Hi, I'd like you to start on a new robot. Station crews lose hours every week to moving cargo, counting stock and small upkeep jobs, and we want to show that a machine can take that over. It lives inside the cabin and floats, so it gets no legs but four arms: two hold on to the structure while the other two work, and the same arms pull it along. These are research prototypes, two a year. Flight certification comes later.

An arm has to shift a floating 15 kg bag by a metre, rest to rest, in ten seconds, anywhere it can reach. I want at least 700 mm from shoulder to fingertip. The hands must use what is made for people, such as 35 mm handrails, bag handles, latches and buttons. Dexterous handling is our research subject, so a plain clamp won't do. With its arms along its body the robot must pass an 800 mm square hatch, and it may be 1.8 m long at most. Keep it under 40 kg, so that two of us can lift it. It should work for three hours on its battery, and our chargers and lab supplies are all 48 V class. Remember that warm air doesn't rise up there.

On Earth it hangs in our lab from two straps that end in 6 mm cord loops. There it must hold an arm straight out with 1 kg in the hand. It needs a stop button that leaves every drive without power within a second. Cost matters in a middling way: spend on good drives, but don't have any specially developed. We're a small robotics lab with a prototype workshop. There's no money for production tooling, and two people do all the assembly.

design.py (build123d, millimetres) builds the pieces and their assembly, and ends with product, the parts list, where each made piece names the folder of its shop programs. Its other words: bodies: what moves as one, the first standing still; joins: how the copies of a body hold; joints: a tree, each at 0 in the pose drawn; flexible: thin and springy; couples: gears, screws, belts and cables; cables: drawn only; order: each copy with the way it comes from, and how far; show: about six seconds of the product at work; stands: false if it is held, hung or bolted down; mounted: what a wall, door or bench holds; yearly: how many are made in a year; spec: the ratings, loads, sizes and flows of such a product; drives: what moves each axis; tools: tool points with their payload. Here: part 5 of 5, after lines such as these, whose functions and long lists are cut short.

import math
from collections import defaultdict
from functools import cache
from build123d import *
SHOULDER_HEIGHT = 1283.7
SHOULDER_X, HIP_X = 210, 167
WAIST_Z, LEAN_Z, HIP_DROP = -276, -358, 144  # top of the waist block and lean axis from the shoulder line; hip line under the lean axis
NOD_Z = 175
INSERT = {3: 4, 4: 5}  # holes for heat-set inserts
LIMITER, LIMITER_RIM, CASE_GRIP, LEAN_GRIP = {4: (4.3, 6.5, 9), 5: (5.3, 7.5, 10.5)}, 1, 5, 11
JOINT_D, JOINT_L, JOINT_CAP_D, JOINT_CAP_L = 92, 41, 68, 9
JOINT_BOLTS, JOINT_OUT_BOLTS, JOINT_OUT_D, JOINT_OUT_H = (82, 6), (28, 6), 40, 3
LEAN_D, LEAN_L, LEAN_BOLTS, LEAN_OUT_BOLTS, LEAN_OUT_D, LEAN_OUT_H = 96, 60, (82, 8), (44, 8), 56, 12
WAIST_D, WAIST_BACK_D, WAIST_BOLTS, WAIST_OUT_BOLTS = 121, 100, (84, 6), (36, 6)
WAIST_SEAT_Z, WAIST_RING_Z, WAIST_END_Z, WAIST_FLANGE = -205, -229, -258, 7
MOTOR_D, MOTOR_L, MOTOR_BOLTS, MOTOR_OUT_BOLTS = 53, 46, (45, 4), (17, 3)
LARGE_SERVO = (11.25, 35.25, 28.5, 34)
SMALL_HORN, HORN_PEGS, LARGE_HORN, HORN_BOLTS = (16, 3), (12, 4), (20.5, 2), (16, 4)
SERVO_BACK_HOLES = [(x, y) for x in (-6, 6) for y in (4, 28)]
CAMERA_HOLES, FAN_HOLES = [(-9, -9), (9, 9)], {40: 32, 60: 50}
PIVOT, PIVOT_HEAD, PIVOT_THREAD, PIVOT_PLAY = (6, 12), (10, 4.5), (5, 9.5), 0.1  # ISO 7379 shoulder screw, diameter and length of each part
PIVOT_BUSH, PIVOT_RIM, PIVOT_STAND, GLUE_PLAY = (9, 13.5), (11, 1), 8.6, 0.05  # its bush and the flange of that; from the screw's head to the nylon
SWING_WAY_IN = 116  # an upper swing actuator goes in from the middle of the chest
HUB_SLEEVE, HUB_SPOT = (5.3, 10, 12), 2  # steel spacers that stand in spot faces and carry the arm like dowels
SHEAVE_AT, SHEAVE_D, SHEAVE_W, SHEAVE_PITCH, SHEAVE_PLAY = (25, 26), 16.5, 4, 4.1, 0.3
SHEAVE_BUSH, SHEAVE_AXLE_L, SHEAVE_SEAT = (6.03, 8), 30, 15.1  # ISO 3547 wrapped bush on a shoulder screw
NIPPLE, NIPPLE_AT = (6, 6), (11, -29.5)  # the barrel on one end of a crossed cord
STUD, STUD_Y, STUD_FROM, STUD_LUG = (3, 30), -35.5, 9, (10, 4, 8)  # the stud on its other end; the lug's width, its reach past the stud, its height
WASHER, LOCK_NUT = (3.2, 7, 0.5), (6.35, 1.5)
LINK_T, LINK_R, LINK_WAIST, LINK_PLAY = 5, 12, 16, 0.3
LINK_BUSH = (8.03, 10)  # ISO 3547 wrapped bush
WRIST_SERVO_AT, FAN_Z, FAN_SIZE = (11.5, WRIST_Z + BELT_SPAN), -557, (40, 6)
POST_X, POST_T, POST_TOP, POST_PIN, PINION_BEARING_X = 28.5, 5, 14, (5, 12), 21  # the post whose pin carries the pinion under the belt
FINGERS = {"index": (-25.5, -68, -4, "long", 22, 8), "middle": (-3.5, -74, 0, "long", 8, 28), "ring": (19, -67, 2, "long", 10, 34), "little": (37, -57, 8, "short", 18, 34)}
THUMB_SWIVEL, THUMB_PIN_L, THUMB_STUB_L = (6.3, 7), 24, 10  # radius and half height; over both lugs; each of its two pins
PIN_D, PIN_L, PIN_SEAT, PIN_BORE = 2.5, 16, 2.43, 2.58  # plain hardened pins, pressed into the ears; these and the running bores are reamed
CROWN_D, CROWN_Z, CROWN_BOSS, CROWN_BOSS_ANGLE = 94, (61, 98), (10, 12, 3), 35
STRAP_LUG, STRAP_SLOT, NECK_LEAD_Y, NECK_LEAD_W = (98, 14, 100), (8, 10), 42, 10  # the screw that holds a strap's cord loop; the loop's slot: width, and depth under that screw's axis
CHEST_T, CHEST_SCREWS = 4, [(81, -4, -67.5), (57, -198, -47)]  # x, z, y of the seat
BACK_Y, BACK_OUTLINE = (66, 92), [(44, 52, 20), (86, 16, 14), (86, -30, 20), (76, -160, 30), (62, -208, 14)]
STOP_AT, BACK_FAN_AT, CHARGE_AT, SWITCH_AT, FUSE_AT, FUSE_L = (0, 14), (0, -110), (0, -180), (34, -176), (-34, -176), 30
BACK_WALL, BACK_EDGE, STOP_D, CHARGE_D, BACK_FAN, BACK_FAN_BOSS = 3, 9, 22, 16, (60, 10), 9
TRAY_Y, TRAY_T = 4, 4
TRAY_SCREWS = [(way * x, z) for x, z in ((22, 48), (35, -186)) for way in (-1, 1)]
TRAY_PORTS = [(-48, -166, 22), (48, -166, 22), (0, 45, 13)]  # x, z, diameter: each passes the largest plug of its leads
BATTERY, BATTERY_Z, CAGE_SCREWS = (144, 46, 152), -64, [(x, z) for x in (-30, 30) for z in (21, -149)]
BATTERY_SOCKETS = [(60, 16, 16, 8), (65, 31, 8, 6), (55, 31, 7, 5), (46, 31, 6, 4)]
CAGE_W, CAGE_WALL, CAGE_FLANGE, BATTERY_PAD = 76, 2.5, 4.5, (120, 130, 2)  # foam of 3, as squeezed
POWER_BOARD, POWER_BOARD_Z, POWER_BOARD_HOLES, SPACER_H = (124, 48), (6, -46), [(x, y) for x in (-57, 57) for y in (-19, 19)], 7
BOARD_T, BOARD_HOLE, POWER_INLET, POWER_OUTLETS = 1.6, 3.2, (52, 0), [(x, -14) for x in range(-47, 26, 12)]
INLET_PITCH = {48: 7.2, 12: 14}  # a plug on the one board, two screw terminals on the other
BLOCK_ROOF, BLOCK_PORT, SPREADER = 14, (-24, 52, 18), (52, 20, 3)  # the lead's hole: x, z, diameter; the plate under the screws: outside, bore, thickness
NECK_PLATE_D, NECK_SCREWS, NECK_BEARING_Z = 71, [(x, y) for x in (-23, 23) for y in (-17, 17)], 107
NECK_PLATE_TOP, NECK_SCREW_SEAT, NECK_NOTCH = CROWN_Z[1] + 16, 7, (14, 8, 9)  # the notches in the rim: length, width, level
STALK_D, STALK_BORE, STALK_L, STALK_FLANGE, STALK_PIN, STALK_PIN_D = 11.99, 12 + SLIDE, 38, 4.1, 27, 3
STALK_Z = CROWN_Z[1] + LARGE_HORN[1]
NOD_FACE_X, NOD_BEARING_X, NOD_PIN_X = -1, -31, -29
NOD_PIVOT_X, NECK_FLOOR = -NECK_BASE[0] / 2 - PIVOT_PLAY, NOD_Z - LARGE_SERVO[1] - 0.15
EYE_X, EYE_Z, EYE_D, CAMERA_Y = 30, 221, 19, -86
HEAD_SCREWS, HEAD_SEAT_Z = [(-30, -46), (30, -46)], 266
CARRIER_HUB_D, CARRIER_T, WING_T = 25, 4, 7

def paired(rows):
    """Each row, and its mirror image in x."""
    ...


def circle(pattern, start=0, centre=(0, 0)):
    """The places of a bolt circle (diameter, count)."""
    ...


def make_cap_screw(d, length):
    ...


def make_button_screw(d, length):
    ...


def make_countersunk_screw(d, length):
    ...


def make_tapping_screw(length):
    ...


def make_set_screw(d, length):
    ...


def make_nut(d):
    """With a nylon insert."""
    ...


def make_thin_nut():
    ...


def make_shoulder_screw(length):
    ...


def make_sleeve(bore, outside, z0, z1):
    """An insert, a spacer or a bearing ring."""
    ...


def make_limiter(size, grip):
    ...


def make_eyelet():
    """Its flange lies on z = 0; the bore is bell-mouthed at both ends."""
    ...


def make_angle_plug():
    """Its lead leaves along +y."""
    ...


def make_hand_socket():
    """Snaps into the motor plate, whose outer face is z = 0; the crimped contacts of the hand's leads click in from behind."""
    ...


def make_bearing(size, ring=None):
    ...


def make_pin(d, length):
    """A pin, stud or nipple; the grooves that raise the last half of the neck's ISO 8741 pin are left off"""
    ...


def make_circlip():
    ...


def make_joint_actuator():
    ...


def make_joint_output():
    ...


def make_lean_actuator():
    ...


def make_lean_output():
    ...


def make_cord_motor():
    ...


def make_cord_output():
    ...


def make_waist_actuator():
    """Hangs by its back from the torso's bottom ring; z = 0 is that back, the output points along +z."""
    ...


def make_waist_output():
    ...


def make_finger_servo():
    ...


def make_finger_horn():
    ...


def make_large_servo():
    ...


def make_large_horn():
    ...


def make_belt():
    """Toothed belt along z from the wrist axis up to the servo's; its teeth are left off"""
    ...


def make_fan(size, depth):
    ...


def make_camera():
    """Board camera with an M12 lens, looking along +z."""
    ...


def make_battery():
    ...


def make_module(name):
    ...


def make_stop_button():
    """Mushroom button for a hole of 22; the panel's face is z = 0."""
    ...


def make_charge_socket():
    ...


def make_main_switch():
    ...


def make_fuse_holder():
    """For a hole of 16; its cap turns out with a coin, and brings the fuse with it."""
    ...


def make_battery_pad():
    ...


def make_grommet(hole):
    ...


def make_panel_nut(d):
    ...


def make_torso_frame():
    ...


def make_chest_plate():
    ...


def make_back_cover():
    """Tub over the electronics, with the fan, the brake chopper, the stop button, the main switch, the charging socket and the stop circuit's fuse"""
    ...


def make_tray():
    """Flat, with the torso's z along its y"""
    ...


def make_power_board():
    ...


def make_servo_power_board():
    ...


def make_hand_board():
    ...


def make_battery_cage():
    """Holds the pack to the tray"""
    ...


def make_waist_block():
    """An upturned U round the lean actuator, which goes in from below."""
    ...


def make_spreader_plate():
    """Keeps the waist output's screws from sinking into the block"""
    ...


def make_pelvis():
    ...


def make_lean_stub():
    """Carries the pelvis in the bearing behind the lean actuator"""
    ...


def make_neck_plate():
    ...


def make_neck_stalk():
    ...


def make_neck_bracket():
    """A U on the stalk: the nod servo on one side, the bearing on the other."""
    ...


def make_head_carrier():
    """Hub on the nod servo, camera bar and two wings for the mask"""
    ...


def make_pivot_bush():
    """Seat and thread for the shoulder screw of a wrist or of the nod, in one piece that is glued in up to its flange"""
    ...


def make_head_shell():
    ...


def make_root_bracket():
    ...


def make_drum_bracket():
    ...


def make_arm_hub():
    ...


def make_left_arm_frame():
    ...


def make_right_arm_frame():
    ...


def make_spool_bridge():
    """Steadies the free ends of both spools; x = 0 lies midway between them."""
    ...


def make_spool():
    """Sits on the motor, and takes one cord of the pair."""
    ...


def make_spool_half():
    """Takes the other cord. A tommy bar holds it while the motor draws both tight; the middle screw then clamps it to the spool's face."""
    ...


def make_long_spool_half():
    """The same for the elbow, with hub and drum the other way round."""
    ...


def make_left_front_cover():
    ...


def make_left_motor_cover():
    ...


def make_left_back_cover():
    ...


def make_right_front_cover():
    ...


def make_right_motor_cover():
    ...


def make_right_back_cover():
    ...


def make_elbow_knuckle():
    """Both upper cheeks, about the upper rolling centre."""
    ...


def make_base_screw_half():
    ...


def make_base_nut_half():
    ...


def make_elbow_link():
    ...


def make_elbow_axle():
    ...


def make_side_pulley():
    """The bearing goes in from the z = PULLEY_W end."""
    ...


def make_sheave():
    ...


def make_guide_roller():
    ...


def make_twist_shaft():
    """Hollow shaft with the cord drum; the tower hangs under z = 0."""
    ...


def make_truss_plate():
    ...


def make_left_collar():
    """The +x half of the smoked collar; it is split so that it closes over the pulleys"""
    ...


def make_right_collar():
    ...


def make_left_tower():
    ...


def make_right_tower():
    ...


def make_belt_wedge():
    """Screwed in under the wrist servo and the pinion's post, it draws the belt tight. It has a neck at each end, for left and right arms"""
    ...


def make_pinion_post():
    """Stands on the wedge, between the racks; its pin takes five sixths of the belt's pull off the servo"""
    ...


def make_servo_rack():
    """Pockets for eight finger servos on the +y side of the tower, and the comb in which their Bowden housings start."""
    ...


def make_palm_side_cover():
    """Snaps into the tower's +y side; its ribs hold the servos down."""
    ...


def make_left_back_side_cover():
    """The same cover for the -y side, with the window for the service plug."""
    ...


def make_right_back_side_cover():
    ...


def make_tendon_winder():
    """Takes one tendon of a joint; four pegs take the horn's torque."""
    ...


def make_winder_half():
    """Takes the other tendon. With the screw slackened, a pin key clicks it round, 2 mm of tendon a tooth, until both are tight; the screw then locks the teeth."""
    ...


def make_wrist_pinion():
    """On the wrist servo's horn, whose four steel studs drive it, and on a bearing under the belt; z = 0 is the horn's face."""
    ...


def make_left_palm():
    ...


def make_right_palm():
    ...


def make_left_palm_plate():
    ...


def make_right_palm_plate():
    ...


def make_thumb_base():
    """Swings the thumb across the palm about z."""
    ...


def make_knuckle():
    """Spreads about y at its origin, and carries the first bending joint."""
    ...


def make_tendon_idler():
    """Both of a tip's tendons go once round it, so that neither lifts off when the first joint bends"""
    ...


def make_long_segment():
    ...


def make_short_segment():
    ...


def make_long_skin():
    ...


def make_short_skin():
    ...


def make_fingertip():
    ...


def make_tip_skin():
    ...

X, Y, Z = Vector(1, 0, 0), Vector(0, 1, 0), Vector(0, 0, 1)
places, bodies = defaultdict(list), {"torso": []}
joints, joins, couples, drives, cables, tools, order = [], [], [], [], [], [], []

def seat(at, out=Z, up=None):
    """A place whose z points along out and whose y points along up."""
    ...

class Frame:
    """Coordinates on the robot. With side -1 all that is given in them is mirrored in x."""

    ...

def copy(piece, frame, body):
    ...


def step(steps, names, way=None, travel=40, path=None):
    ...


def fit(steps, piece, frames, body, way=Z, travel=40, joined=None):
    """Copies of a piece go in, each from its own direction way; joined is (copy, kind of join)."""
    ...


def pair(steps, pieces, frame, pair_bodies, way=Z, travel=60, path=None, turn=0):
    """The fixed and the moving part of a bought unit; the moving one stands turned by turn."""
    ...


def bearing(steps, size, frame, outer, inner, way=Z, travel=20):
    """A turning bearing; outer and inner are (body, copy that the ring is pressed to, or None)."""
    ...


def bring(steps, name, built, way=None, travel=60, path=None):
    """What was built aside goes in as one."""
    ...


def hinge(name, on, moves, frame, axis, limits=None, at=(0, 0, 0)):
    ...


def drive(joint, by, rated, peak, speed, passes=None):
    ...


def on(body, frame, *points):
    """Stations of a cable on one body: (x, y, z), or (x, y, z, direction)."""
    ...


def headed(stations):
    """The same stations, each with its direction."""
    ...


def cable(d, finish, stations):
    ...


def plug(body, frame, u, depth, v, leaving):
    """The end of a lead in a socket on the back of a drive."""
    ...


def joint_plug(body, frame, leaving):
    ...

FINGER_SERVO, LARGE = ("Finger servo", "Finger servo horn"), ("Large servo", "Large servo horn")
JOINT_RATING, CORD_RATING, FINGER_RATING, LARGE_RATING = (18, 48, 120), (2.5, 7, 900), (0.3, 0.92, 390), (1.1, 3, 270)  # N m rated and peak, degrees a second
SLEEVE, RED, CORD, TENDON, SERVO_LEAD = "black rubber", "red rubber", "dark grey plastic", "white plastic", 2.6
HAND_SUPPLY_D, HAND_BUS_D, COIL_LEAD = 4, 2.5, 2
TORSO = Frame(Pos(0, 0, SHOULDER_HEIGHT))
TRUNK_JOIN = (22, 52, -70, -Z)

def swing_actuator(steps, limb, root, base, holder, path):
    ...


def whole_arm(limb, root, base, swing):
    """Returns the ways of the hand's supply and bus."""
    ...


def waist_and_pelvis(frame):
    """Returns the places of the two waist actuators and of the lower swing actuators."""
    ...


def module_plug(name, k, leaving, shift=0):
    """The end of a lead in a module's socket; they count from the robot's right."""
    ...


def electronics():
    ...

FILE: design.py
def neck_and_head():
    top, own = CROWN_Z[1], []
    turn = TORSO * Pos(0, 0, top)
    drive("neck turn", pair(own, LARGE, turn, ["torso", "neck"]), *LARGE_RATING)
    fit(own, "Neck stalk", TORSO * Pos(0, 0, STALK_Z), "neck")
    fit(own, "Cap screw M2x6", TORSO.spots(circle(HORN_BOLTS, 45), STALK_Z + STALK_FLANGE), "neck")
    bring(order, "neck servo", own, Z)
    own = []
    plate = fit(own, "Neck plate", TORSO, "torso")
    bearing(own, "6801", TORSO * Pos(0, 0, NECK_BEARING_Z), ("torso", plate), ("neck", None), -Z)
    bring(order, "neck plate", own, Z)
    fit(order, "Cap screw M3x12", TORSO.spots(NECK_SCREWS, top + NECK_SCREW_SEAT), "torso")
    steps, own = [], []
    bracket = fit(steps, "Neck bracket", TORSO, "neck")
    bearing(steps, "686", TORSO * seat((NOD_BEARING_X, 0, NOD_Z), -X), ("neck", bracket), ("head", None))
    pivot = TORSO * seat((NOD_PIVOT_X, 0, NOD_Z), -X)
    nod = TORSO * seat((NOD_FACE_X, 0, NOD_Z), -X, -Z)
    drive("neck nod", pair(own, LARGE, nod, ["neck", "head"]), *LARGE_RATING)
    carrier = fit(own, "Head carrier", TORSO, "head", -X)
    fit(own, "Pivot bush", pivot * seat((0, 0, -PIVOT_STAND), -Z), "head", -Z, joined=(carrier, "glue"))
    fit(own, "Cap screw M2x6", nod.spots(circle(HORN_BOLTS, 45), LARGE_HORN[1] + STALK_FLANGE), "head")
    for x in (EYE_X, -EYE_X):
        camera = TORSO * seat((x, CAMERA_Y, EYE_Z), -Y)
        fit(own, "Camera", camera, "head")
        fit(own, "Cap screw M2x8", camera.spots(CAMERA_HOLES, -CARRIER_T, True), "head", travel=12)
    bring(steps, "head carrier", own, Z, 70)
    fit(steps, "Cap screw M2.5x8", nod.spots(SERVO_BACK_HOLES, -LARGE_SERVO[3] - 3, True), "neck")
    fit(steps, "Shoulder screw 6x12", pivot, "head")
    step(steps, [copy("Head shell", TORSO, "head")], path=[Y * -42, Z * 22, Y * -24, Z * 140])
    fit(steps, "Tapping screw 2.9x16", TORSO.spots(HEAD_SCREWS, HEAD_SEAT_Z - WING_T, True), "head")
    bring(order, "head", steps, Z)
    fit(order, "Grooved pin 3x18", TORSO * seat((0, -9, STALK_Z + STALK_PIN), Y), "neck", joined=(bracket, "press"))
    hinge("neck turn", "torso", "neck", TORSO, Z, (-90, 90), (0, 0, top))
    hinge("neck nod", "neck", "head", TORSO, X, (-40, 40), (0, 0, NOD_Z))
    cable(3, SLEEVE, on("torso", TORSO, (0, 18, 66, -Z), (0, 28, 50, Y), (0, NECK_LEAD_Y, 60, Z), (0, NECK_LEAD_Y, 104, Z))  # turn servo to nod servo
          + on("neck", TORSO, (6, 76, 126), (30, 52, 152), (41, 10, 160), (31, 0, NOD_Z - 15, -X)))
    for x, k in ((EYE_X, 4), (-EYE_X, 3)):
        lane = x / 9
        cable(3, SLEEVE, on("torso", TORSO, module_plug("Computer", k, True), (lane - 20, 56, -64), (lane - 20, 54, 20), (lane, NECK_LEAD_Y + 2, 58, Z), (lane, NECK_LEAD_Y + 2, 104, Z))
              + on("neck", TORSO, (2.4 * lane, 80, 146, Z)) + on("head", TORSO, (x * 0.6, 34, 190), (x, -20, EYE_Z - 4), (x, CAMERA_Y + 8, EYE_Z, -Y), (x, CAMERA_Y - 3, EYE_Z, -Y)))


def outlet(board, k):
    """The start of a lead at a power board's outlet; they count from the robot's left."""
    u, v = POWER_OUTLETS[k]
    return (-u, TRAY_Y + TRAY_T + SPACER_H + 10, POWER_BOARD_Z[board] + v, Y)


def trunk_leads(turn, lean, swings, hands):
    """Battery, stop circuit, computer, and the feeds of waist and limbs."""
    torso = lambda *points: on("torso", TORSO, *points)
    (high, low), inlet, (port_x, port_z, _) = POWER_BOARD_Z, -POWER_INLET[0], TRAY_PORTS[1]
    pack = lambda k, shift=0: (BATTERY_SOCKETS[k][0] + shift, TRAY_Y - BATTERY_PAD[2] - BATTERY_SOCKETS[k][1], BATTERY_Z - BATTERY[2] / 2 + 3, -Z)
    port = lambda dx, dz: (port_x + dx, TRAY_Y + TRAY_T / 2, port_z + dz, Y)
    for way, colour in ((1, RED), (-1, SLEEVE)):  # plus and minus, 6 mm2: battery to contactor, contactor to 48 V board; 10 mm2: converter to 12 V board
        cable(4.5, colour, torso(pack(0, 3 * way), (57 + 3 * way, -12, -154), port(2.6 * way, 4), (40 + 2.6 * way, 48, -162), (24, 58 + 2.6 * way, -166), module_plug("Contactor", 2, False, 2.4 * way)))
        cable(4.5, colour, torso(module_plug("Contactor", 0, True, 2.4 * way), (2.6 * way - 20, 57, -152), (2.6 * way - 44, 59, -110, Z), (2.6 * way - 54, 56, high - 26),
                                 (inlet, 30, high + way * INLET_PITCH[48] / 2, -Y)))
        cable(6, colour, torso(module_plug("Converter", int(way > 0), True), (30, 58 + 3.2 * way, 2 * way - 76), (-30, 49 + 2 * way, low - 6 + 6 * way), (inlet, 24, low + way * INLET_PITCH[12] / 2, -Y)))
        cable(1.2, colour, torso(module_plug("Computer", 5, True, way), (way - 2, 60, -78), (way, 76, -81, Y)))  # fan
    cable(5, SLEEVE, torso(outlet(0, 3), (20, 50, -24), (60, 54, -60), module_plug("Converter", 2, False)))
    cable(4, SLEEVE, torso(outlet(0, 6), (-34, 44, -16), (-62, 50, -42), (-62, 54, -72), module_plug("Brake chopper", 0, False)))
    cable(3, SLEEVE, torso(pack(1, -1.5), (62, -24, -160), port(5, -2), (58, 44, -156), (36, 52, -112), module_plug("Computer", 6, False)))  # the computer's own supply
    stop = lambda dx, dz, way: (dx, BACK_Y[1] - 30, STOP_AT[1] + dz, Y * way)
    fuse = lambda dx, way: (FUSE_AT[0] + dx, BACK_Y[1] - FUSE_L + 2, FUSE_AT[1], Y * way)
    from_pack = lambda dz, *points: torso(pack(1, 2.2), (67, -22, -163 + dz), port(6.5, 1.5 + dz), (52, 40, -176 + dz), *points)
    # The contactor's coil: from the pack's second outlet through the 1 A fuse, the stop button and the chopper's thermostat, and back.
    cable(COIL_LEAD, RED, from_pack(-1, (24, 52, -190), (-20, 50, -186), fuse(2.5, 1)))
    cable(COIL_LEAD, RED, torso(fuse(-2.5, -1), (-36, 53, -166), (-33, 66, -140, Z), (-33, 68, -60, Z), (-6, 52, 0), stop(4, -3, 1)))
    cable(COIL_LEAD, RED, torso(stop(4, 3, -1), (-8, 50, 18), (-38, 68, -24), (-43, 62, -70), module_plug("Brake chopper", 1, False, 2)))
    cable(COIL_LEAD, RED, torso(module_plug("Brake chopper", 1, True, -2), (-49, 63, -94), (-38, 66, -140), (-12, 62, -164), module_plug("Contactor", 1, False, -2)))
    cable(COIL_LEAD, SLEEVE, from_pack(1, (28, 54, -180), (8, 56, -174), module_plug("Contactor", 1, False, 2)))
    cable(3, SLEEVE, torso(stop(-4, 0, -1), (-12, 50, 4), (-34, 62, -30), (-40, 58, -70), module_plug("Computer", 2, False)))  # the stop button's other contact, to the computer
    cable(2.5, SLEEVE, torso(pack(2), (54, -24, -162), port(0, -4), (44, 48, -171), (16, 64, -180), (CHARGE_AT[0], 78, CHARGE_AT[1], Y)))  # charging
    cable(2.5, SLEEVE, torso(pack(3), (45, -24, -161), port(-4.5, -2), (39, 46, -174), (SWITCH_AT[0], 73, SWITCH_AT[1], Y)))  # main switch to the pack's protection board
    cable(3, SLEEVE, torso(module_plug("Computer", 0, True), (-66, 50, -104), (-62, 46, -152), (-port_x - 3, 6, port_z + 4, -Y), (-42, -20, -160), (-20, -25, -160), module_plug("Bus interface", 0, False)))
    cable(3, SLEEVE, torso(module_plug("Computer", 1, True), (-46, 64, -60), (-36, 56, 6), (-10, 30, 42), (0, 6, TRAY_PORTS[2][1], -Y), (0, -12, 41), module_plug("Inertial unit", 0, False)))
    to_waist = torso(TRUNK_JOIN, (30, 50, -150, -Z), (28, 34, -184), (10, 4, -199), (8, -14, -200)) + plug("torso", turn, -8, 0, 18, False)
    buses = torso(module_plug("Bus interface", 1, True), (-10, -30, -166), (-42, -20, -168), (-port_x, 6, port_z - 3, Y), (-50, 46, -156), (-34, 52, -110, Z))  # each joins its harness
    to_neck = torso((16, 44, -20, Z), (10, 40, 30), (0, 13, 66, Z))
    cable(2, SLEEVE, buses + torso((-4, 56, -46, X)) + to_waist)
    cable(2, SLEEVE, buses + to_neck)
    cable(3, SLEEVE, torso(outlet(1, 2)) + to_neck)
    for side, name, outlets in ((1, "left", (0, 1)), (-1, "right", (5, 4))):
        half = Frame(TORSO.origin, side)
        for limb, k in zip((f"upper {name}", f"lower {name}"), outlets):
            if limb.startswith("upper"):
                base, route = "torso", on("torso", half, (57, 42, high - 10), (74, 22, 8))
                near, past = on("torso", half, (56, 41, -60)), on("torso", half, (89, 39, -63), (103, 47, -66))
            else:
                base, near, past = "pelvis", on("torso", half, (44, 51, -74)), on("pelvis", half, (22, 36, -506))
                route = (on("torso", half, (48, 54, -40), (66, 54, -130, -Z), (46, 56, -186), (40, 70, -222)) + on("waist", half, (38, 146, -290), (34, 150, -372))
                         + on("pelvis", half, (26, 84, -440, -Z), (20, 50, -500)))
            sleeve = headed(torso(outlet(0, k)) + route + joint_plug(base, swings[limb], False))
            cable(7, SLEEVE, sleeve)
            shared, (supply, bus) = near + sleeve[2:-2] + past, hands[limb]  # the hand's 12 V pair and servo bus run with that sleeve, and pass the swing actuator by
            cable(HAND_SUPPLY_D, SLEEVE, torso(outlet(1, k)) + shared + supply)
            cable(HAND_BUS_D, SLEEVE, buses + on("torso", half, (14, 58, -50)) + shared + bus)
            cable(2, SLEEVE, buses + on("torso", half, (14, 58, -26)) + sleeve[1:])  # CAN
    cable(6, SLEEVE, torso(outlet(0, 2)) + to_waist)
    cable(6, SLEEVE, plug("torso", turn, 8, 0, 18, True) + torso((-10, -2, -198), (-18, 24, -194), (-22, 50, -191), (-22, 61.3, -200, -Z), (-22, 61.3, -209, -Z), (-24, 82, -228))
          + on("waist", TORSO, (-24, 126, -256), (-24, 112, -300), (BLOCK_PORT[0], 46, LEAN_Z + BLOCK_PORT[1], -Y), (-18, 32, -322), (-10, 34, -340)) + plug("waist", lean, -8, LEAN_L, JOINT_CAP_D / 5, False))


ROOTS = {f"{level} {name}": Frame(Pos(side * x, 0, z), side) for level, x, z in (("lower", HIP_X, SHOULDER_HEIGHT + LEAN_Z - HIP_DROP), ("upper", SHOULDER_X, SHOULDER_HEIGHT))
         for name, side in (("left", 1), ("right", -1))}


def whole_robot():
    frame = fit(order, "Torso frame", TORSO, "torso")
    fit(order, "Insert M3", [TORSO * seat((x, way * y, z), -Y * way) for way in (1, -1) for x, z, y in paired(CHEST_SCREWS)] + TORSO.spots(NECK_SCREWS, CROWN_Z[1]), "torso", joined=(frame, "press"))
    fit(order, "Insert M4", [TORSO * seat((x, TRAY_Y, z), Y) for x, z in TRAY_SCREWS], "torso", travel=80, joined=(frame, "press"))
    lug_x, lug_y, lug_z = STRAP_LUG  # the straps' screws are the same as the sheaves'
    fit(order, "Shoulder screw 6x30", [TORSO * seat((side * (lug_x + SHEAVE_SEAT), lug_y, lug_z), X * side) for side in (1, -1)], "torso", travel=55)
    fit(order, "Nut M5", [TORSO * seat((side * (lug_x - SHEAVE_SEAT), lug_y, lug_z), X * -side) for side in (1, -1)], "torso", travel=15)
    swings = {limb: swing_actuator(order, limb, root, "torso", frame, [(-64, 0, 0), (64 - SWING_WAY_IN, 0, -36), (0, -140, 0)]) for limb, root in ROOTS.items() if limb.startswith("upper")}
    turn, lean, lower = waist_and_pelvis(frame)
    swings.update(lower)
    electronics()
    neck_and_head()
    hands = {limb: whole_arm(limb, root, "torso" if limb.startswith("upper") else "pelvis", swings[limb]) for limb, root in ROOTS.items()}
    trunk_leads(turn, lean, swings, hands)


whole_robot()

if __name__ == "__main__":
    assembly = Compound(children=[
        *[at * make_torso_frame() for at in places["Torso frame"]],  # Torso frame
        *[at * make_back_cover() for at in places["Back cover"]],  # Back cover
        *[at * make_battery_cage() for at in places["Battery cage"]],  # Battery cage
        *[at * make_waist_block() for at in places["Waist block"]],  # Waist block
        *[at * make_pelvis() for at in places["Pelvis"]],  # Pelvis
        *[at * make_neck_plate() for at in places["Neck plate"]],  # Neck plate
        *[at * make_neck_bracket() for at in places["Neck bracket"]],  # Neck bracket
        *[at * make_head_carrier() for at in places["Head carrier"]],  # Head carrier
        *[at * make_head_shell() for at in places["Head shell"]],  # Head shell
        *[at * make_left_arm_frame() for at in places["Left arm frame"]],  # Left arm frame
        *[at * make_right_arm_frame() for at in places["Right arm frame"]],  # Right arm frame
        *[at * make_spool_bridge() for at in places["Spool bridge"]],  # Spool bridge
        *[at * make_elbow_knuckle() for at in places["Elbow knuckle"]],  # Elbow knuckle
        *[at * make_base_screw_half() for at in places["Base screw half"]],  # Base screw half
        *[at * make_base_nut_half() for at in places["Base nut half"]],  # Base nut half
        *[at * make_left_tower() for at in places["Left tower"]],  # Left tower
        *[at * make_right_tower() for at in places["Right tower"]],  # Right tower
        *[at * make_servo_rack() for at in places["Servo rack"]],  # Servo rack
        *[at * make_palm_side_cover() for at in places["Palm-side cover"]],  # Palm-side cover
        *[at * make_left_back_side_cover() for at in places["Left back-side cover"]],  # Left back-side cover
        *[at * make_right_back_side_cover() for at in places["Right back-side cover"]],  # Right back-side cover
        *[at * make_wrist_pinion() for at in places["Wrist pinion"]],  # Wrist pinion
        *[at * make_belt_wedge() for at in places["Belt wedge"]],  # Belt wedge
        *[at * make_left_palm() for at in places["Left palm"]],  # Left palm
        *[at * make_right_palm() for at in places["Right palm"]],  # Right palm
        *[at * make_thumb_base() for at in places["Thumb base"]],  # Thumb base

        *[at * make_knuckle() for at in places["Knuckle"]],  # Knuckle
        *[at * make_long_segment() for at in places["Long segment"]],  # Long segment
        *[at * make_short_segment() for at in places["Short segment"]],  # Short segment
        *[at * make_fingertip() for at in places["Fingertip"]],  # Fingertip
        *[at * make_chest_plate() for at in places["Chest plate"]],  # Chest plate
        *[at * make_tendon_winder() for at in places["Tendon winder"]],  # Tendon winder
        *[at * make_winder_half() for at in places["Winder half"]],  # Winder half
        *[at * make_left_palm_plate() for at in places["Left palm plate"]],  # Left palm plate
        *[at * make_right_palm_plate() for at in places["Right palm plate"]],  # Right palm plate
        *[at * make_left_front_cover() for at in places["Left front cover"]],  # Left front cover
        *[at * make_left_motor_cover() for at in places["Left motor cover"]],  # Left motor cover
        *[at * make_left_back_cover() for at in places["Left back cover"]],  # Left back cover
        *[at * make_left_collar() for at in places["Left collar"]],  # Left collar
        *[at * make_right_front_cover() for at in places["Right front cover"]],  # Right front cover
        *[at * make_right_motor_cover() for at in places["Right motor cover"]],  # Right motor cover
        *[at * make_right_back_cover() for at in places["Right back cover"]],  # Right back cover
        *[at * make_right_collar() for at in places["Right collar"]],  # Right collar
        *[at * make_root_bracket() for at in places["Root bracket"]],  # Root bracket
        *[at * make_drum_bracket() for at in places["Drum bracket"]],  # Drum bracket
        *[at * make_arm_hub() for at in places["Arm hub"]],  # Arm hub
        *[at * make_lean_stub() for at in places["Lean stub"]],  # Lean stub
        *[at * make_spool() for at in places["Spool"]],  # Spool
        *[at * make_spool_half() for at in places["Spool half"]],  # Spool half
        *[at * make_long_spool_half() for at in places["Long spool half"]],  # Long spool half
        *[at * make_side_pulley() for at in places["Side pulley"]],  # Side pulley
        *[at * make_twist_shaft() for at in places["Twist shaft"]],  # Twist shaft
        *[at * make_spreader_plate() for at in places["Spreader plate"]],  # Spreader plate
        *[at * make_pinion_post() for at in places["Pinion post"]],  # Pinion post
        *[at * make_elbow_link() for at in places["Elbow link"]],  # Elbow link
        *[at * make_neck_stalk() for at in places["Neck stalk"]],  # Neck stalk
        *[at * make_tray() for at in places["Tray"]],  # Tray
        *[at * make_truss_plate() for at in places["Truss plate"]],  # Truss plate
        *[at * make_elbow_axle() for at in places["Elbow axle"]],  # Elbow axle
        *[at * make_pivot_bush() for at in places["Pivot bush"]],  # Pivot bush
        *[at * make_sheave() for at in places["Sheave"]],  # Sheave
        *[at * make_guide_roller() for at in places["Guide roller"]],  # Guide roller
        *[at * make_tendon_idler() for at in places["Tendon idler"]],  # Tendon idler
        *[at * make_long_skin() for at in places["Long skin"]],  # Long skin
        *[at * make_short_skin() for at in places["Short skin"]],  # Short skin
        *[at * make_tip_skin() for at in places["Tip skin"]],  # Tip skin
        *[at * make_power_board() for at in places["Power board"]],  # Power board
        *[at * make_servo_power_board() for at in places["Servo power board"]],  # Servo power board
        *[at * make_hand_board() for at in places["Hand board"]],  # Hand board
        *[at * make_joint_actuator() for at in places["Joint actuator"]],  # Joint actuator
        *[at * make_joint_output() for at in places["Joint actuator output"]],  # Joint actuator output
        *[at * make_waist_actuator() for at in places["Waist actuator"]],  # Waist actuator
        *[at * make_waist_output() for at in places["Waist actuator output"]],  # Waist actuator output
        *[at * make_lean_actuator() for at in places["Lean actuator"]],  # Lean actuator
        *[at * make_lean_output() for at in places["Lean actuator output"]],  # Lean actuator output
        *[at * make_cord_motor() for at in places["Cord motor"]],  # Cord motor
        *[at * make_cord_output() for at in places["Cord motor output"]],  # Cord motor output
        *[at * make_large_servo() for at in places["Large servo"]],  # Large servo
        *[at * make_large_horn() for at in places["Large servo horn"]],  # Large servo horn
        *[at * make_finger_servo() for at in places["Finger servo"]],  # Finger servo
        *[at * make_finger_horn() for at in places["Finger servo horn"]],  # Finger servo horn
        *[at * make_belt() for at in places["Wrist belt"]],  # Wrist belt
        *[at * make_fan(*FAN_SIZE) for at in places["Hand fan"]],  # Hand fan
        *[at * make_fan(*BACK_FAN) for at in places["Torso fan"]],  # Torso fan
        *[at * make_camera() for at in places["Camera"]],  # Camera
        *[at * make_battery() for at in places["Battery"]],  # Battery
        *[at * make_module("Computer") for at in places["Computer"]],  # Computer
        *[at * make_module("Converter") for at in places["Converter"]],  # Converter
        *[at * make_module("Contactor") for at in places["Contactor"]],  # Contactor
        *[at * make_module("Bus interface") for at in places["Bus interface"]],  # Bus interface
        *[at * make_module("Inertial unit") for at in places["Inertial unit"]],  # Inertial unit
        *[at * make_module("Brake chopper") for at in places["Brake chopper"]],  # Brake chopper
        *[at * make_angle_plug() for at in places["Angle plug"]],  # Angle plug
        *[at * make_hand_socket() for at in places["Hand socket"]],  # Hand socket
        *[at * make_stop_button() for at in places["Stop button"]],  # Stop button
        *[at * make_panel_nut(STOP_D) for at in places["Panel nut M22"]],  # Panel nut M22
        *[at * make_charge_socket() for at in places["Charging socket"]],  # Charging socket
        *[at * make_panel_nut(CHARGE_D) for at in places["Panel nut M16"]],  # Panel nut M16
        *[at * make_sleeve(3.2, 6, 0, SPACER_H) for at in places["Spacer"]],  # Spacer
        *[at * make_main_switch() for at in places["Main switch"]],  # Main switch
        *[at * make_fuse_holder() for at in places["Fuse holder"]],  # Fuse holder
        *[at * make_battery_pad() for at in places["Battery pad"]],  # Battery pad
        *[at * make_shoulder_screw(PIVOT[1]) for at in places["Shoulder screw 6x12"]],  # Shoulder screw 6x12
        *[at * make_shoulder_screw(SHEAVE_AXLE_L) for at in places["Shoulder screw 6x30"]],  # Shoulder screw 6x30
        *[at * make_sleeve(*SHEAVE_BUSH, 0, SHEAVE_W) for at in places["Sheave bush"]],  # Sheave bush
        *[at * make_eyelet() for at in places["Eyelet"]],  # Eyelet
        *[at * make_pin(*NIPPLE) for at in places["Cord nipple"]],  # Cord nipple
        *[at * make_pin(*STUD) for at in places["Cord stud"]],  # Cord stud
        *[at * make_sleeve(*HUB_SLEEVE[:2], 0, HUB_SLEEVE[2]) for at in places["Hub spacer"]],  # Hub spacer
        *[at * make_limiter(4, CASE_GRIP) for at in places["Limiter M4x5"]],  # Limiter M4x5
        *[at * make_limiter(4, LEAN_GRIP) for at in places["Limiter M4x11"]],  # Limiter M4x11
        *[at * make_limiter(5, WAIST_FLANGE) for at in places["Limiter M5x7"]],  # Limiter M5x7
        *[at * make_sleeve(*LINK_BUSH, 0, LINK_T) for at in places["Link bush"]],  # Link bush
        *[at * make_pin(*POST_PIN) for at in places["Dowel pin 5x12"]],  # Dowel pin 5x12
        *[at * make_pin(PIN_D, THUMB_STUB_L) for at in places["Hardened pin 2.5x10"]],  # Hardened pin 2.5x10
        *[at * make_pin(PIN_D, PIN_L) for at in places["Hardened pin 2.5x16"]],  # Hardened pin 2.5x16
        *[at * make_pin(3, 18) for at in places["Grooved pin 3x18"]],  # Grooved pin 3x18
        *[at * make_grommet(13) for at in places["Grommet 13"]],  # Grommet 13
        *[at * make_grommet(22) for at in places["Grommet 22"]],  # Grommet 22
        *[at * make_circlip() for at in places["Circlip"]],  # Circlip
        *[at * make_sleeve(3, INSERT[3], -7, 0) for at in places["Insert M3"]],  # Insert M3
        *[at * make_sleeve(4, INSERT[4], -8, 0) for at in places["Insert M4"]],  # Insert M4
        *[at * make_bearing("685", "inner") for at in places["Bearing 685 inner"]],  # Bearing 685 inner
        *[at * make_bearing("685", "outer") for at in places["Bearing 685 outer"]],  # Bearing 685 outer
        *[at * make_bearing("686", "inner") for at in places["Bearing 686 inner"]],  # Bearing 686 inner
        *[at * make_bearing("686", "outer") for at in places["Bearing 686 outer"]],  # Bearing 686 outer
        *[at * make_bearing("688") for at in places["Bearing 688"]],  # Bearing 688
        *[at * make_bearing("6800", "inner") for at in places["Bearing 6800 inner"]],  # Bearing 6800 inner
        *[at * make_bearing("6800", "outer") for at in places["Bearing 6800 outer"]],  # Bearing 6800 outer
        *[at * make_bearing("6801", "inner") for at in places["Bearing 6801 inner"]],  # Bearing 6801 inner
        *[at * make_bearing("6801", "outer") for at in places["Bearing 6801 outer"]],  # Bearing 6801 outer
        *[at * make_bearing("6804", "inner") for at in places["Bearing 6804 inner"]],  # Bearing 6804 inner
        *[at * make_bearing("6804", "outer") for at in places["Bearing 6804 outer"]],  # Bearing 6804 outer
        *[at * make_bearing("6805", "inner") for at in places["Bearing 6805 inner"]],  # Bearing 6805 inner
        *[at * make_bearing("6805", "outer") for at in places["Bearing 6805 outer"]],  # Bearing 6805 outer
        *[at * make_button_screw(3, 8) for at in places["Button screw M3x8"]],  # Button screw M3x8
        *[at * make_button_screw(4, 12) for at in places["Button screw M4x12"]],  # Button screw M4x12
        *[at * make_button_screw(4, 16) for at in places["Button screw M4x16"]],  # Button screw M4x16
        *[at * make_button_screw(5, 10) for at in places["Button screw M5x10"]],  # Button screw M5x10
        *[at * make_button_screw(5, 20) for at in places["Button screw M5x20"]],  # Button screw M5x20
        *[at * make_cap_screw(2, 6) for at in places["Cap screw M2x6"]],  # Cap screw M2x6
        *[at * make_cap_screw(2, 8) for at in places["Cap screw M2x8"]],  # Cap screw M2x8
        *[at * make_cap_screw(2.5, 8) for at in places["Cap screw M2.5x8"]],  # Cap screw M2.5x8
        *[at * make_cap_screw(3, 8) for at in places["Cap screw M3x8"]],  # Cap screw M3x8
        *[at * make_cap_screw(3, 12) for at in places["Cap screw M3x12"]],  # Cap screw M3x12
        *[at * make_cap_screw(4, 10) for at in places["Cap screw M4x10"]],  # Cap screw M4x10
        *[at * make_cap_screw(4, 12) for at in places["Cap screw M4x12"]],  # Cap screw M4x12
        *[at * make_cap_screw(4, 20) for at in places["Cap screw M4x20"]],  # Cap screw M4x20
        *[at * make_cap_screw(4, 30) for at in places["Cap screw M4x30"]],  # Cap screw M4x30
        *[at * make_cap_screw(5, 16) for at in places["Cap screw M5x16"]],  # Cap screw M5x16
        *[at * make_cap_screw(5, 25) for at in places["Cap screw M5x25"]],  # Cap screw M5x25
        *[at * make_cap_screw(5, 40) for at in places["Cap screw M5x40"]],  # Cap screw M5x40
        *[at * make_cap_screw(5, 45) for at in places["Cap screw M5x45"]],  # Cap screw M5x45
        *[at * make_countersunk_screw(3, 20) for at in places["Countersunk screw M3x20"]],  # Countersunk screw M3x20
        *[at * make_countersunk_screw(3, 25) for at in places["Countersunk screw M3x25"]],  # Countersunk screw M3x25
        *[at * make_countersunk_screw(4, 20) for at in places["Countersunk screw M4x20"]],  # Countersunk screw M4x20
        *[at * make_thin_nut() for at in places["Thin nut M3"]],  # Thin nut M3
        *[at * make_nut(3) for at in places["Nut M3"]],  # Nut M3
        *[at * make_nut(5) for at in places["Nut M5"]],  # Nut M5
        *[at * make_sleeve(*WASHER[:2], 0, WASHER[2]) for at in places["Washer M3"]],  # Washer M3
        *[at * make_set_screw(2, 5) for at in places["Set screw M2x5"]],  # Set screw M2x5
        *[at * make_set_screw(3, 16) for at in places["Set screw M3x16"]],  # Set screw M3x16
        *[at * make_tapping_screw(9.5) for at in places["Tapping screw 2.9x9.5"]],  # Tapping screw 2.9x9.5
        *[at * make_tapping_screw(13) for at in places["Tapping screw 2.9x13"]],  # Tapping screw 2.9x13
        *[at * make_tapping_screw(16) for at in places["Tapping screw 2.9x16"]],  # Tapping screw 2.9x16
    ])

NYLON, ALLOY = "PA12", "aluminium 6061-T6"
BLACK, GREY, WHITE, DARK = "#1c1c1e plastic", "#77787a plastic", "#ececec plastic", "#141415 paint"
JOINT_UNIT = "joint actuator 92 x 50, 48 V, 9:1 planetary, 18 N m rated, 48 peak at 20 A in the windings and 7 A from the supply, with two encoders and CAN driver"
WAIST_UNIT = "waist actuator 121 x 71, 48 V, 9:1 planetary, 26 N m rated, 55 peak at 20 A in the windings and 7 A from the supply, with two encoders and CAN driver"
LEAN_UNIT = "lean actuator 96 x 60, 48 V, 10:1 planetary, 26 N m rated, 55 peak at 20 A in the windings and 7 A from the supply, with two encoders and CAN driver"
CORD_UNIT = "geared motor actuator 53 x 46, 48 V, 10:1 planetary, 2.5 N m rated, 7 peak at 3.5 A from the supply, with multi-turn absolute encoder and CAN driver"  # zeroed once, against the joint's stop
LARGE_UNIT = "bus servo 28.5 x 46.5 x 34, 12 V, 3 N m stall at 1.4 A, with encoder"
FINGER_UNIT = "bus servo 20 x 34 x 26, 12 V, 0.92 N m stall at 0.8 A, with encoder"
STANDARDS = {"Cap": "ISO4762", "Button": "ISO7380", "Countersunk": "ISO10642", "Set": "ISO4026", "Tapping": "TAPPING", "Nut": "ISO10511", "Thin": "ISO4035",
             "Washer": "ISO7089", "Dowel": "ISO2338", "Bearing": "BEARING"}
PITCH = {2: 0.4, 2.5: 0.45, 3: 0.5, 4: 0.7, 5: 0.8, 16: 1, 22: 1}


def made(material, finish, *names):
    return {name: {"folder": name.lower().replace(" ", "_").replace("-", "_"), "material": material, "finish": finish} for name in names}


def unit(name, grams, finish, tapped_holes=()):
    return {"bought": name, "grams": grams, "finish": finish, "threads": list(tapped_holes)}


def threads(d, points, a, b, male=False):
    return [{"male": male, "d": d, "pitch": PITCH[d], "from": [*p, a], "to": [*p, b]} for p in points]


def standard(name):
    kind, *words = name.split()
    entry = {"bought": f"{STANDARDS[kind]} {words[0] if kind == 'Bearing' else words[-1]}"}
    return {**entry, "finish": "blackened steel"} if "screw" in words or words[-1] == "M3" else entry


def pose(limb, swing=0, spread=0, twist=0, elbow=0, forearm_twist=0, wrist=0):
    angles = {"swing": swing, "spread": spread, "twist": twist, "elbow": elbow / 2, "forearm twist": forearm_twist, "wrist": wrist}
    return {f"{limb} {joint}": angle for joint, angle in angles.items()}


def grip(limb, closed):
    """The thumb stands off and faces the fingers; closed (1), they form a ring of about 50."""
    bends = {f"{limb} {name} {joint}": closed * angle + (1 - closed) * -6 for name in FINGERS for joint, angle in (("first", 16 if name == "index" else 34), ("second", 26))}
    return {**bends, f"{limb} thumb turn": 12, f"{limb} thumb first": -17, f"{limb} thumb second": -45 + 8 * closed}


product = {
    "name": "Four-armed space station robot",
    "yearly": 2,
    "pieces": {
        **made(NYLON, BLACK, "Torso frame", "Back cover", "Battery cage", "Waist block", "Pelvis", "Neck plate", "Neck bracket", "Head carrier", "Head shell", "Left arm frame",
               "Right arm frame", "Spool bridge", "Elbow knuckle", "Base screw half", "Base nut half", "Left tower", "Right tower", "Servo rack", "Palm-side cover", "Left back-side cover",
               "Right back-side cover", "Wrist pinion", "Belt wedge", "Left palm", "Right palm", "Thumb base", "Knuckle", "Long segment", "Short segment", "Fingertip"),
        **made(NYLON, GREY, "Chest plate"),
        **made(NYLON, WHITE, "Tendon winder", "Winder half"),
        **made(NYLON, "#38393d plastic", "Left palm plate", "Right palm plate"),
        **made("resin", "clear", "Left front cover", "Left motor cover", "Left back cover", "Left collar", "Right front cover", "Right motor cover", "Right back cover", "Right collar"),
        **made(ALLOY, "aluminium", "Root bracket", "Drum bracket", "Arm hub", "Lean stub", "Spool", "Spool half", "Long spool half", "Sheave", "Side pulley", "Twist shaft",
               "Spreader plate", "Pinion post"),
        **made(ALLOY, "black anodised", "Elbow link", "Neck stalk", "Tray", "Truss plate"),
        **made("stainless steel 303", "stainless steel", "Elbow axle", "Pivot bush"),
        **made("acetal (POM)", WHITE, "Guide roller"),
        **made("acetal (POM)", BLACK, "Tendon idler"),
        **made("silicone", "#ececec rubber", "Long skin", "Short skin", "Tip skin"),
        **made("FR4", "#1d5c33 plastic", "Power board", "Servo power board", "Hand board"),
        "Joint actuator": unit(JOINT_UNIT, 780, DARK, threads(4, circle(JOINT_BOLTS, 30), 0, -9)),
        "Joint actuator output": unit(JOINT_UNIT, 120, "steel", threads(4, circle(JOINT_OUT_BOLTS), JOINT_OUT_H, JOINT_OUT_H - 10)),
        "Waist actuator": unit(WAIST_UNIT, 1250, DARK, threads(5, circle(WAIST_BOLTS, 30), 0, 10)),
        "Waist actuator output": unit(WAIST_UNIT, 400, "aluminium", threads(5, circle(WAIST_OUT_BOLTS), WAIST_SEAT_Z - WAIST_Z, WAIST_SEAT_Z - WAIST_Z - 10)),
        "Lean actuator": unit(LEAN_UNIT, 950, "aluminium", threads(4, circle(LEAN_BOLTS), 0, -9)),
        "Lean actuator output": unit(LEAN_UNIT, 200, DARK, threads(4, circle(LEAN_OUT_BOLTS), LEAN_OUT_H, LEAN_OUT_H - 10)),
        "Cord motor": unit(CORD_UNIT, 230, DARK, threads(3, circle(MOTOR_BOLTS, 45), 0, -9)),
        "Cord motor output": unit(CORD_UNIT, 30, "steel", threads(3, circle(MOTOR_OUT_BOLTS, 90), 3, -7)),
        "Large servo": unit(LARGE_UNIT, 76, BLACK, threads(2.5, SERVO_BACK_HOLES, -LARGE_SERVO[3], 6 - LARGE_SERVO[3])),
        "Large servo horn": unit(LARGE_UNIT, 6, "aluminium", threads(2, circle(HORN_BOLTS, 45), 2, 0.1) + threads(2.5, [(0, 0)], 2, -3)),
        "Finger servo": unit(FINGER_UNIT, 21, BLACK),
        "Finger servo horn": unit(FINGER_UNIT, 2, BLACK, threads(2, [(0, 0)], 3, -2)),
        "Wrist belt": {"bought": "toothed belt 3MGT, 9 wide, 201 long", "material": "rubber", "finish": "black rubber", "grams": 4},
        "Hand fan": unit("fan 40 x 6, 12 V 0.6 W", 8, BLACK),
        "Torso fan": unit("fan 60 x 10, 12 V 1.8 W", 28, BLACK),
        "Camera": unit("USB board camera with M12 lens, 5 V 1 W", 14, DARK, threads(2, CAMERA_HOLES, 0, 5)),
        "Battery": unit("lithium-ion battery pack 13S2P 48 V 9 Ah, 60 A peak, with protection board, thermistor, switch input, a 60 A fuse and 10 A fuses for its second outlet and for charging", 2100, BLACK),
        "Computer": unit("embedded computer with wireless and wired network and heat sink, stop input and 12 V fan outlet, 18 to 60 V 25 W", 260, DARK),
        "Converter": unit("quarter-brick DC converter 48 V to 12 V 65 A with heat sink", 190, "aluminium"),
        "Contactor": unit("DC contactor 60 V 80 A with precharge, 48 V coil and a drop-out delay of 0.5 s", 120, BLACK),
        "Brake chopper": unit("brake chopper, on at 56.5 V, with a 5 ohm resistor, 640 W for 1 s and 10 W steady, a thermostat that opens at 90 C and a thermal fuse of 130 C", 60, "aluminium"),
        "Angle plug": unit("keyed right-angle plug for supply and CAN, 60 V 30 A", 3, BLACK),
        "Hand socket": {**unit("keyed snap-in panel socket with six crimp contacts of 9 A: two for each pole of 12 V, two for the servo bus", 3, BLACK), "material": "PA6"},
        "Fuse holder": unit("panel fuse holder 16 mm with a quick fuse 5 x 20, 1 A 125 V DC", 9, BLACK, threads(16, [(0, 0)], 0, -14, True)),
        "Bus interface": unit("USB interface with five CAN and five servo bus channels, 5 V 2 W", 35, BLACK),
        "Inertial unit": unit("USB inertial sensor, 5 V 0.3 W", 10, "#c8641e plastic"),
        "Stop button": unit("emergency stop button 22 mm, two opening contacts, 60 V 2 A", 40, "#c0281e plastic", threads(22, [(0, 0)], 0, -12, True)),
        "Panel nut M22": unit("panel nut M22x1", 4, BLACK, threads(22, [(0, 0)], 0, 4)),
        "Charging socket": unit("keyed panel socket 16 mm, 60 V 5 A", 15, "steel", threads(16, [(0, 0)], 0, -14, True)),
        "Panel nut M16": unit("panel nut M16x1", 6, "steel", threads(16, [(0, 0)], 0, 4)),
        "Spacer": {"bought": "nylon spacer 3.2 x 6 x 7", "material": "PA6", "finish": WHITE, "grams": 0.2},
        "Main switch": unit("latching push switch 16 mm, 60 V 2 A", 12, "steel", threads(16, [(0, 0)], 0, -14, True)),
        "Battery pad": {"bought": "self-adhesive foam pad 120 x 130 x 3", "material": "foam", "finish": "black rubber", "grams": 6},
        **{f"Shoulder screw 6x{length}": unit(f"shoulder screw ISO 7379, 6 x {length}, M5", grams, "blackened steel", threads(5, [(0, 0)], -length, -length - PIVOT_THREAD[1], True))
           for length, grams in ((PIVOT[1], 7), (SHEAVE_AXLE_L, 11))},
        "Sheave bush": {"bought": "PTFE-lined wrapped bush ISO 3547, 6 x 8 x 4", "material": "steel", "finish": "steel", "grams": 0.6},
        "Eyelet": {"bought": "polished ceramic eyelet 2.2 x 4.5 x 7", "material": "ceramic", "finish": WHITE, "grams": 0.3},
        "Cord nipple": unit("swaged barrel nipple 6 x 6 for wire rope of 1.5", 1.3, "stainless steel"),
        "Cord stud": unit("swaged stud M3 x 30 for wire rope of 1.5", 1.5, "blackened steel", threads(3, [(0, 0)], STUD[1], 7, True)),
        "Hub spacer": {"bought": "ground steel spacer 5.3 x 10 x 12", "material": "steel", "finish": "steel", "grams": 5},
        **{f"Limiter M{size}x{grip}": {"bought": f"flanged compression limiter for M{size}, {grip} long", "material": "steel", "finish": "blackened steel", "grams": grams}
           for size, grip, grams in ((4, CASE_GRIP, 1.1), (4, LEAN_GRIP, 2), (5, WAIST_FLANGE, 1.7))},
        "Link bush": {"bought": "PTFE-lined wrapped bush ISO 3547, 8 x 10 x 5", "material": "steel", "finish": "steel", "grams": 1},
        **{f"Hardened pin {PIN_D}x{length}": unit(f"plain dowel pin ISO 8734, {PIN_D} m6 x {length}, hardened and ground stainless", grams, "stainless steel")
           for length, grams in ((THUMB_STUB_L, 0.4), (PIN_L, 0.6))},
        "Grooved pin 3x18": unit("grooved pin ISO 8741, 3 x 18, stainless", 1, "stainless steel"),
        **{f"Grommet {d}": {"bought": f"rubber grommet for a hole of {d} in a panel of 4", "material": "rubber", "finish": "black rubber", "grams": grams} for d, grams in ((13, 0.5), (22, 1))},
        "Circlip": {"bought": "circlip DIN 471 25 x 1.2", "material": "spring steel", "finish": "blackened steel", "grams": 2, "flexible": True},
        "Insert M3": {"bought": "INSERT M3x7"},
        "Insert M4": {"bought": "INSERT M4x8"},
        **{name: standard(name) for name in places if name.split()[0] in STANDARDS},
    },
    "bodies": bodies,
    "joins": joins,
    "joints": joints,
    "couples": couples,
    "drives": drives,
    "tools": tools,
    # Rails: 48 V from the battery (20 A, 60 A peak, fused in the pack, which the main switch turns on) through the contactor to the power board; 12 V 65 A from the
    # converter, on that board's 25 A fuse, to the servo power board; 48 V from the pack's second outlet (10 A) to the computer; 5 V and the torso fan's 12 V from the computer.
    # The contactor's coil takes 48 V from that second outlet too, through a 1 A fuse, the stop button and the brake chopper's thermostat.
    # The stop button's one contact tells the computer to brake all joints; its other opens the contactor's coil, and 0.5 s later all 92 drives have lost power. What braking
    # feeds back, and a full pack or an open contactor can't take, goes into the brake chopper (11 A, on its own 15 A fuse of the power board). Should that stay on, its
    # thermostat drops the contactor, and behind this its thermal fuse opens the resistor. No drive has a brake, so on Earth the arms then sink.
    # Each limb: a 48 V pair (2.5 mm2, 28 A peak, fused at 30 A) and CAN, chained through the swing, spread and twist actuators and the two cord motors, each with its own
    # driver and encoders. A 12 V pair (1.5 mm2, 14.3 A with all servos stalled, fused at 15 A) from the servo power board and the servo bus from the bus interface share
    # the sleeves but enter none of these drives: they run uncut to the hand socket on the upper arm, and from there through the elbow and the twist shaft to the hand board,
    # which feeds eight pairs of finger servos (1.6 A) and the wrist servo (1.4 A), each by its own fuse, and the fan.
    # Waist: one 48 V pair (14 A peak, fused at 15 A) and CAN, chained through both actuators. The computer keeps the sum of all drives under the pack's 60 A.
    # Neck servos: 12 V, 2.8 A peak, fused at 5 A. Cameras, inertial unit and bus interface: USB.
    "cables": cables,
    "order": order,
    "show": [
        {"move": {**pose("lower left", 35, 25, 10, 70, 30, -20), **pose("lower right", 35, 25, 10, 70, 30, -20), **pose("upper left", 30, 30, 0, 110, -40, -30),
                  **pose("upper right", 30, 30, 0, 110, -40, -30), "neck nod": 20, **{joint: angle for limb in ROOTS for joint, angle in grip(limb, 0).items()}}, "seconds": 1.5},
        {"move": {**grip("lower left", 1), **grip("lower right", 1), **pose("upper left", 75, 4, -10, 36, -80, 0), **pose("upper right", 75, 4, -10, 36, -80, 0), "neck nod": 8}, "seconds": 1.3},
        {"move": {**grip("upper left", 1), **grip("upper right", 1)}, "seconds": 0.7},
        {"move": {"waist turn": 45, "waist lean": 12, "neck turn": 45, "neck nod": -10, **pose("upper left", 55, 22, 15, 96, -70, 10), **pose("upper right", 100, 10, -25, 50, -70, 10)}, "seconds": 1.6},
        {"move": {**grip("upper left", 0), **grip("upper right", 0), "neck turn": -20, "waist lean": -8}, "seconds": 0.9},
    ],
    "stands": False,
    "mounted": ["Torso frame-1"],  # it floats in orbit, and on Earth hangs from straps through the two lugs on its shoulders
    "spec": {"size": [None, None, 1600], "grams": 35000, "volts": 48, "watts": 140, "run_hours": 3},
}
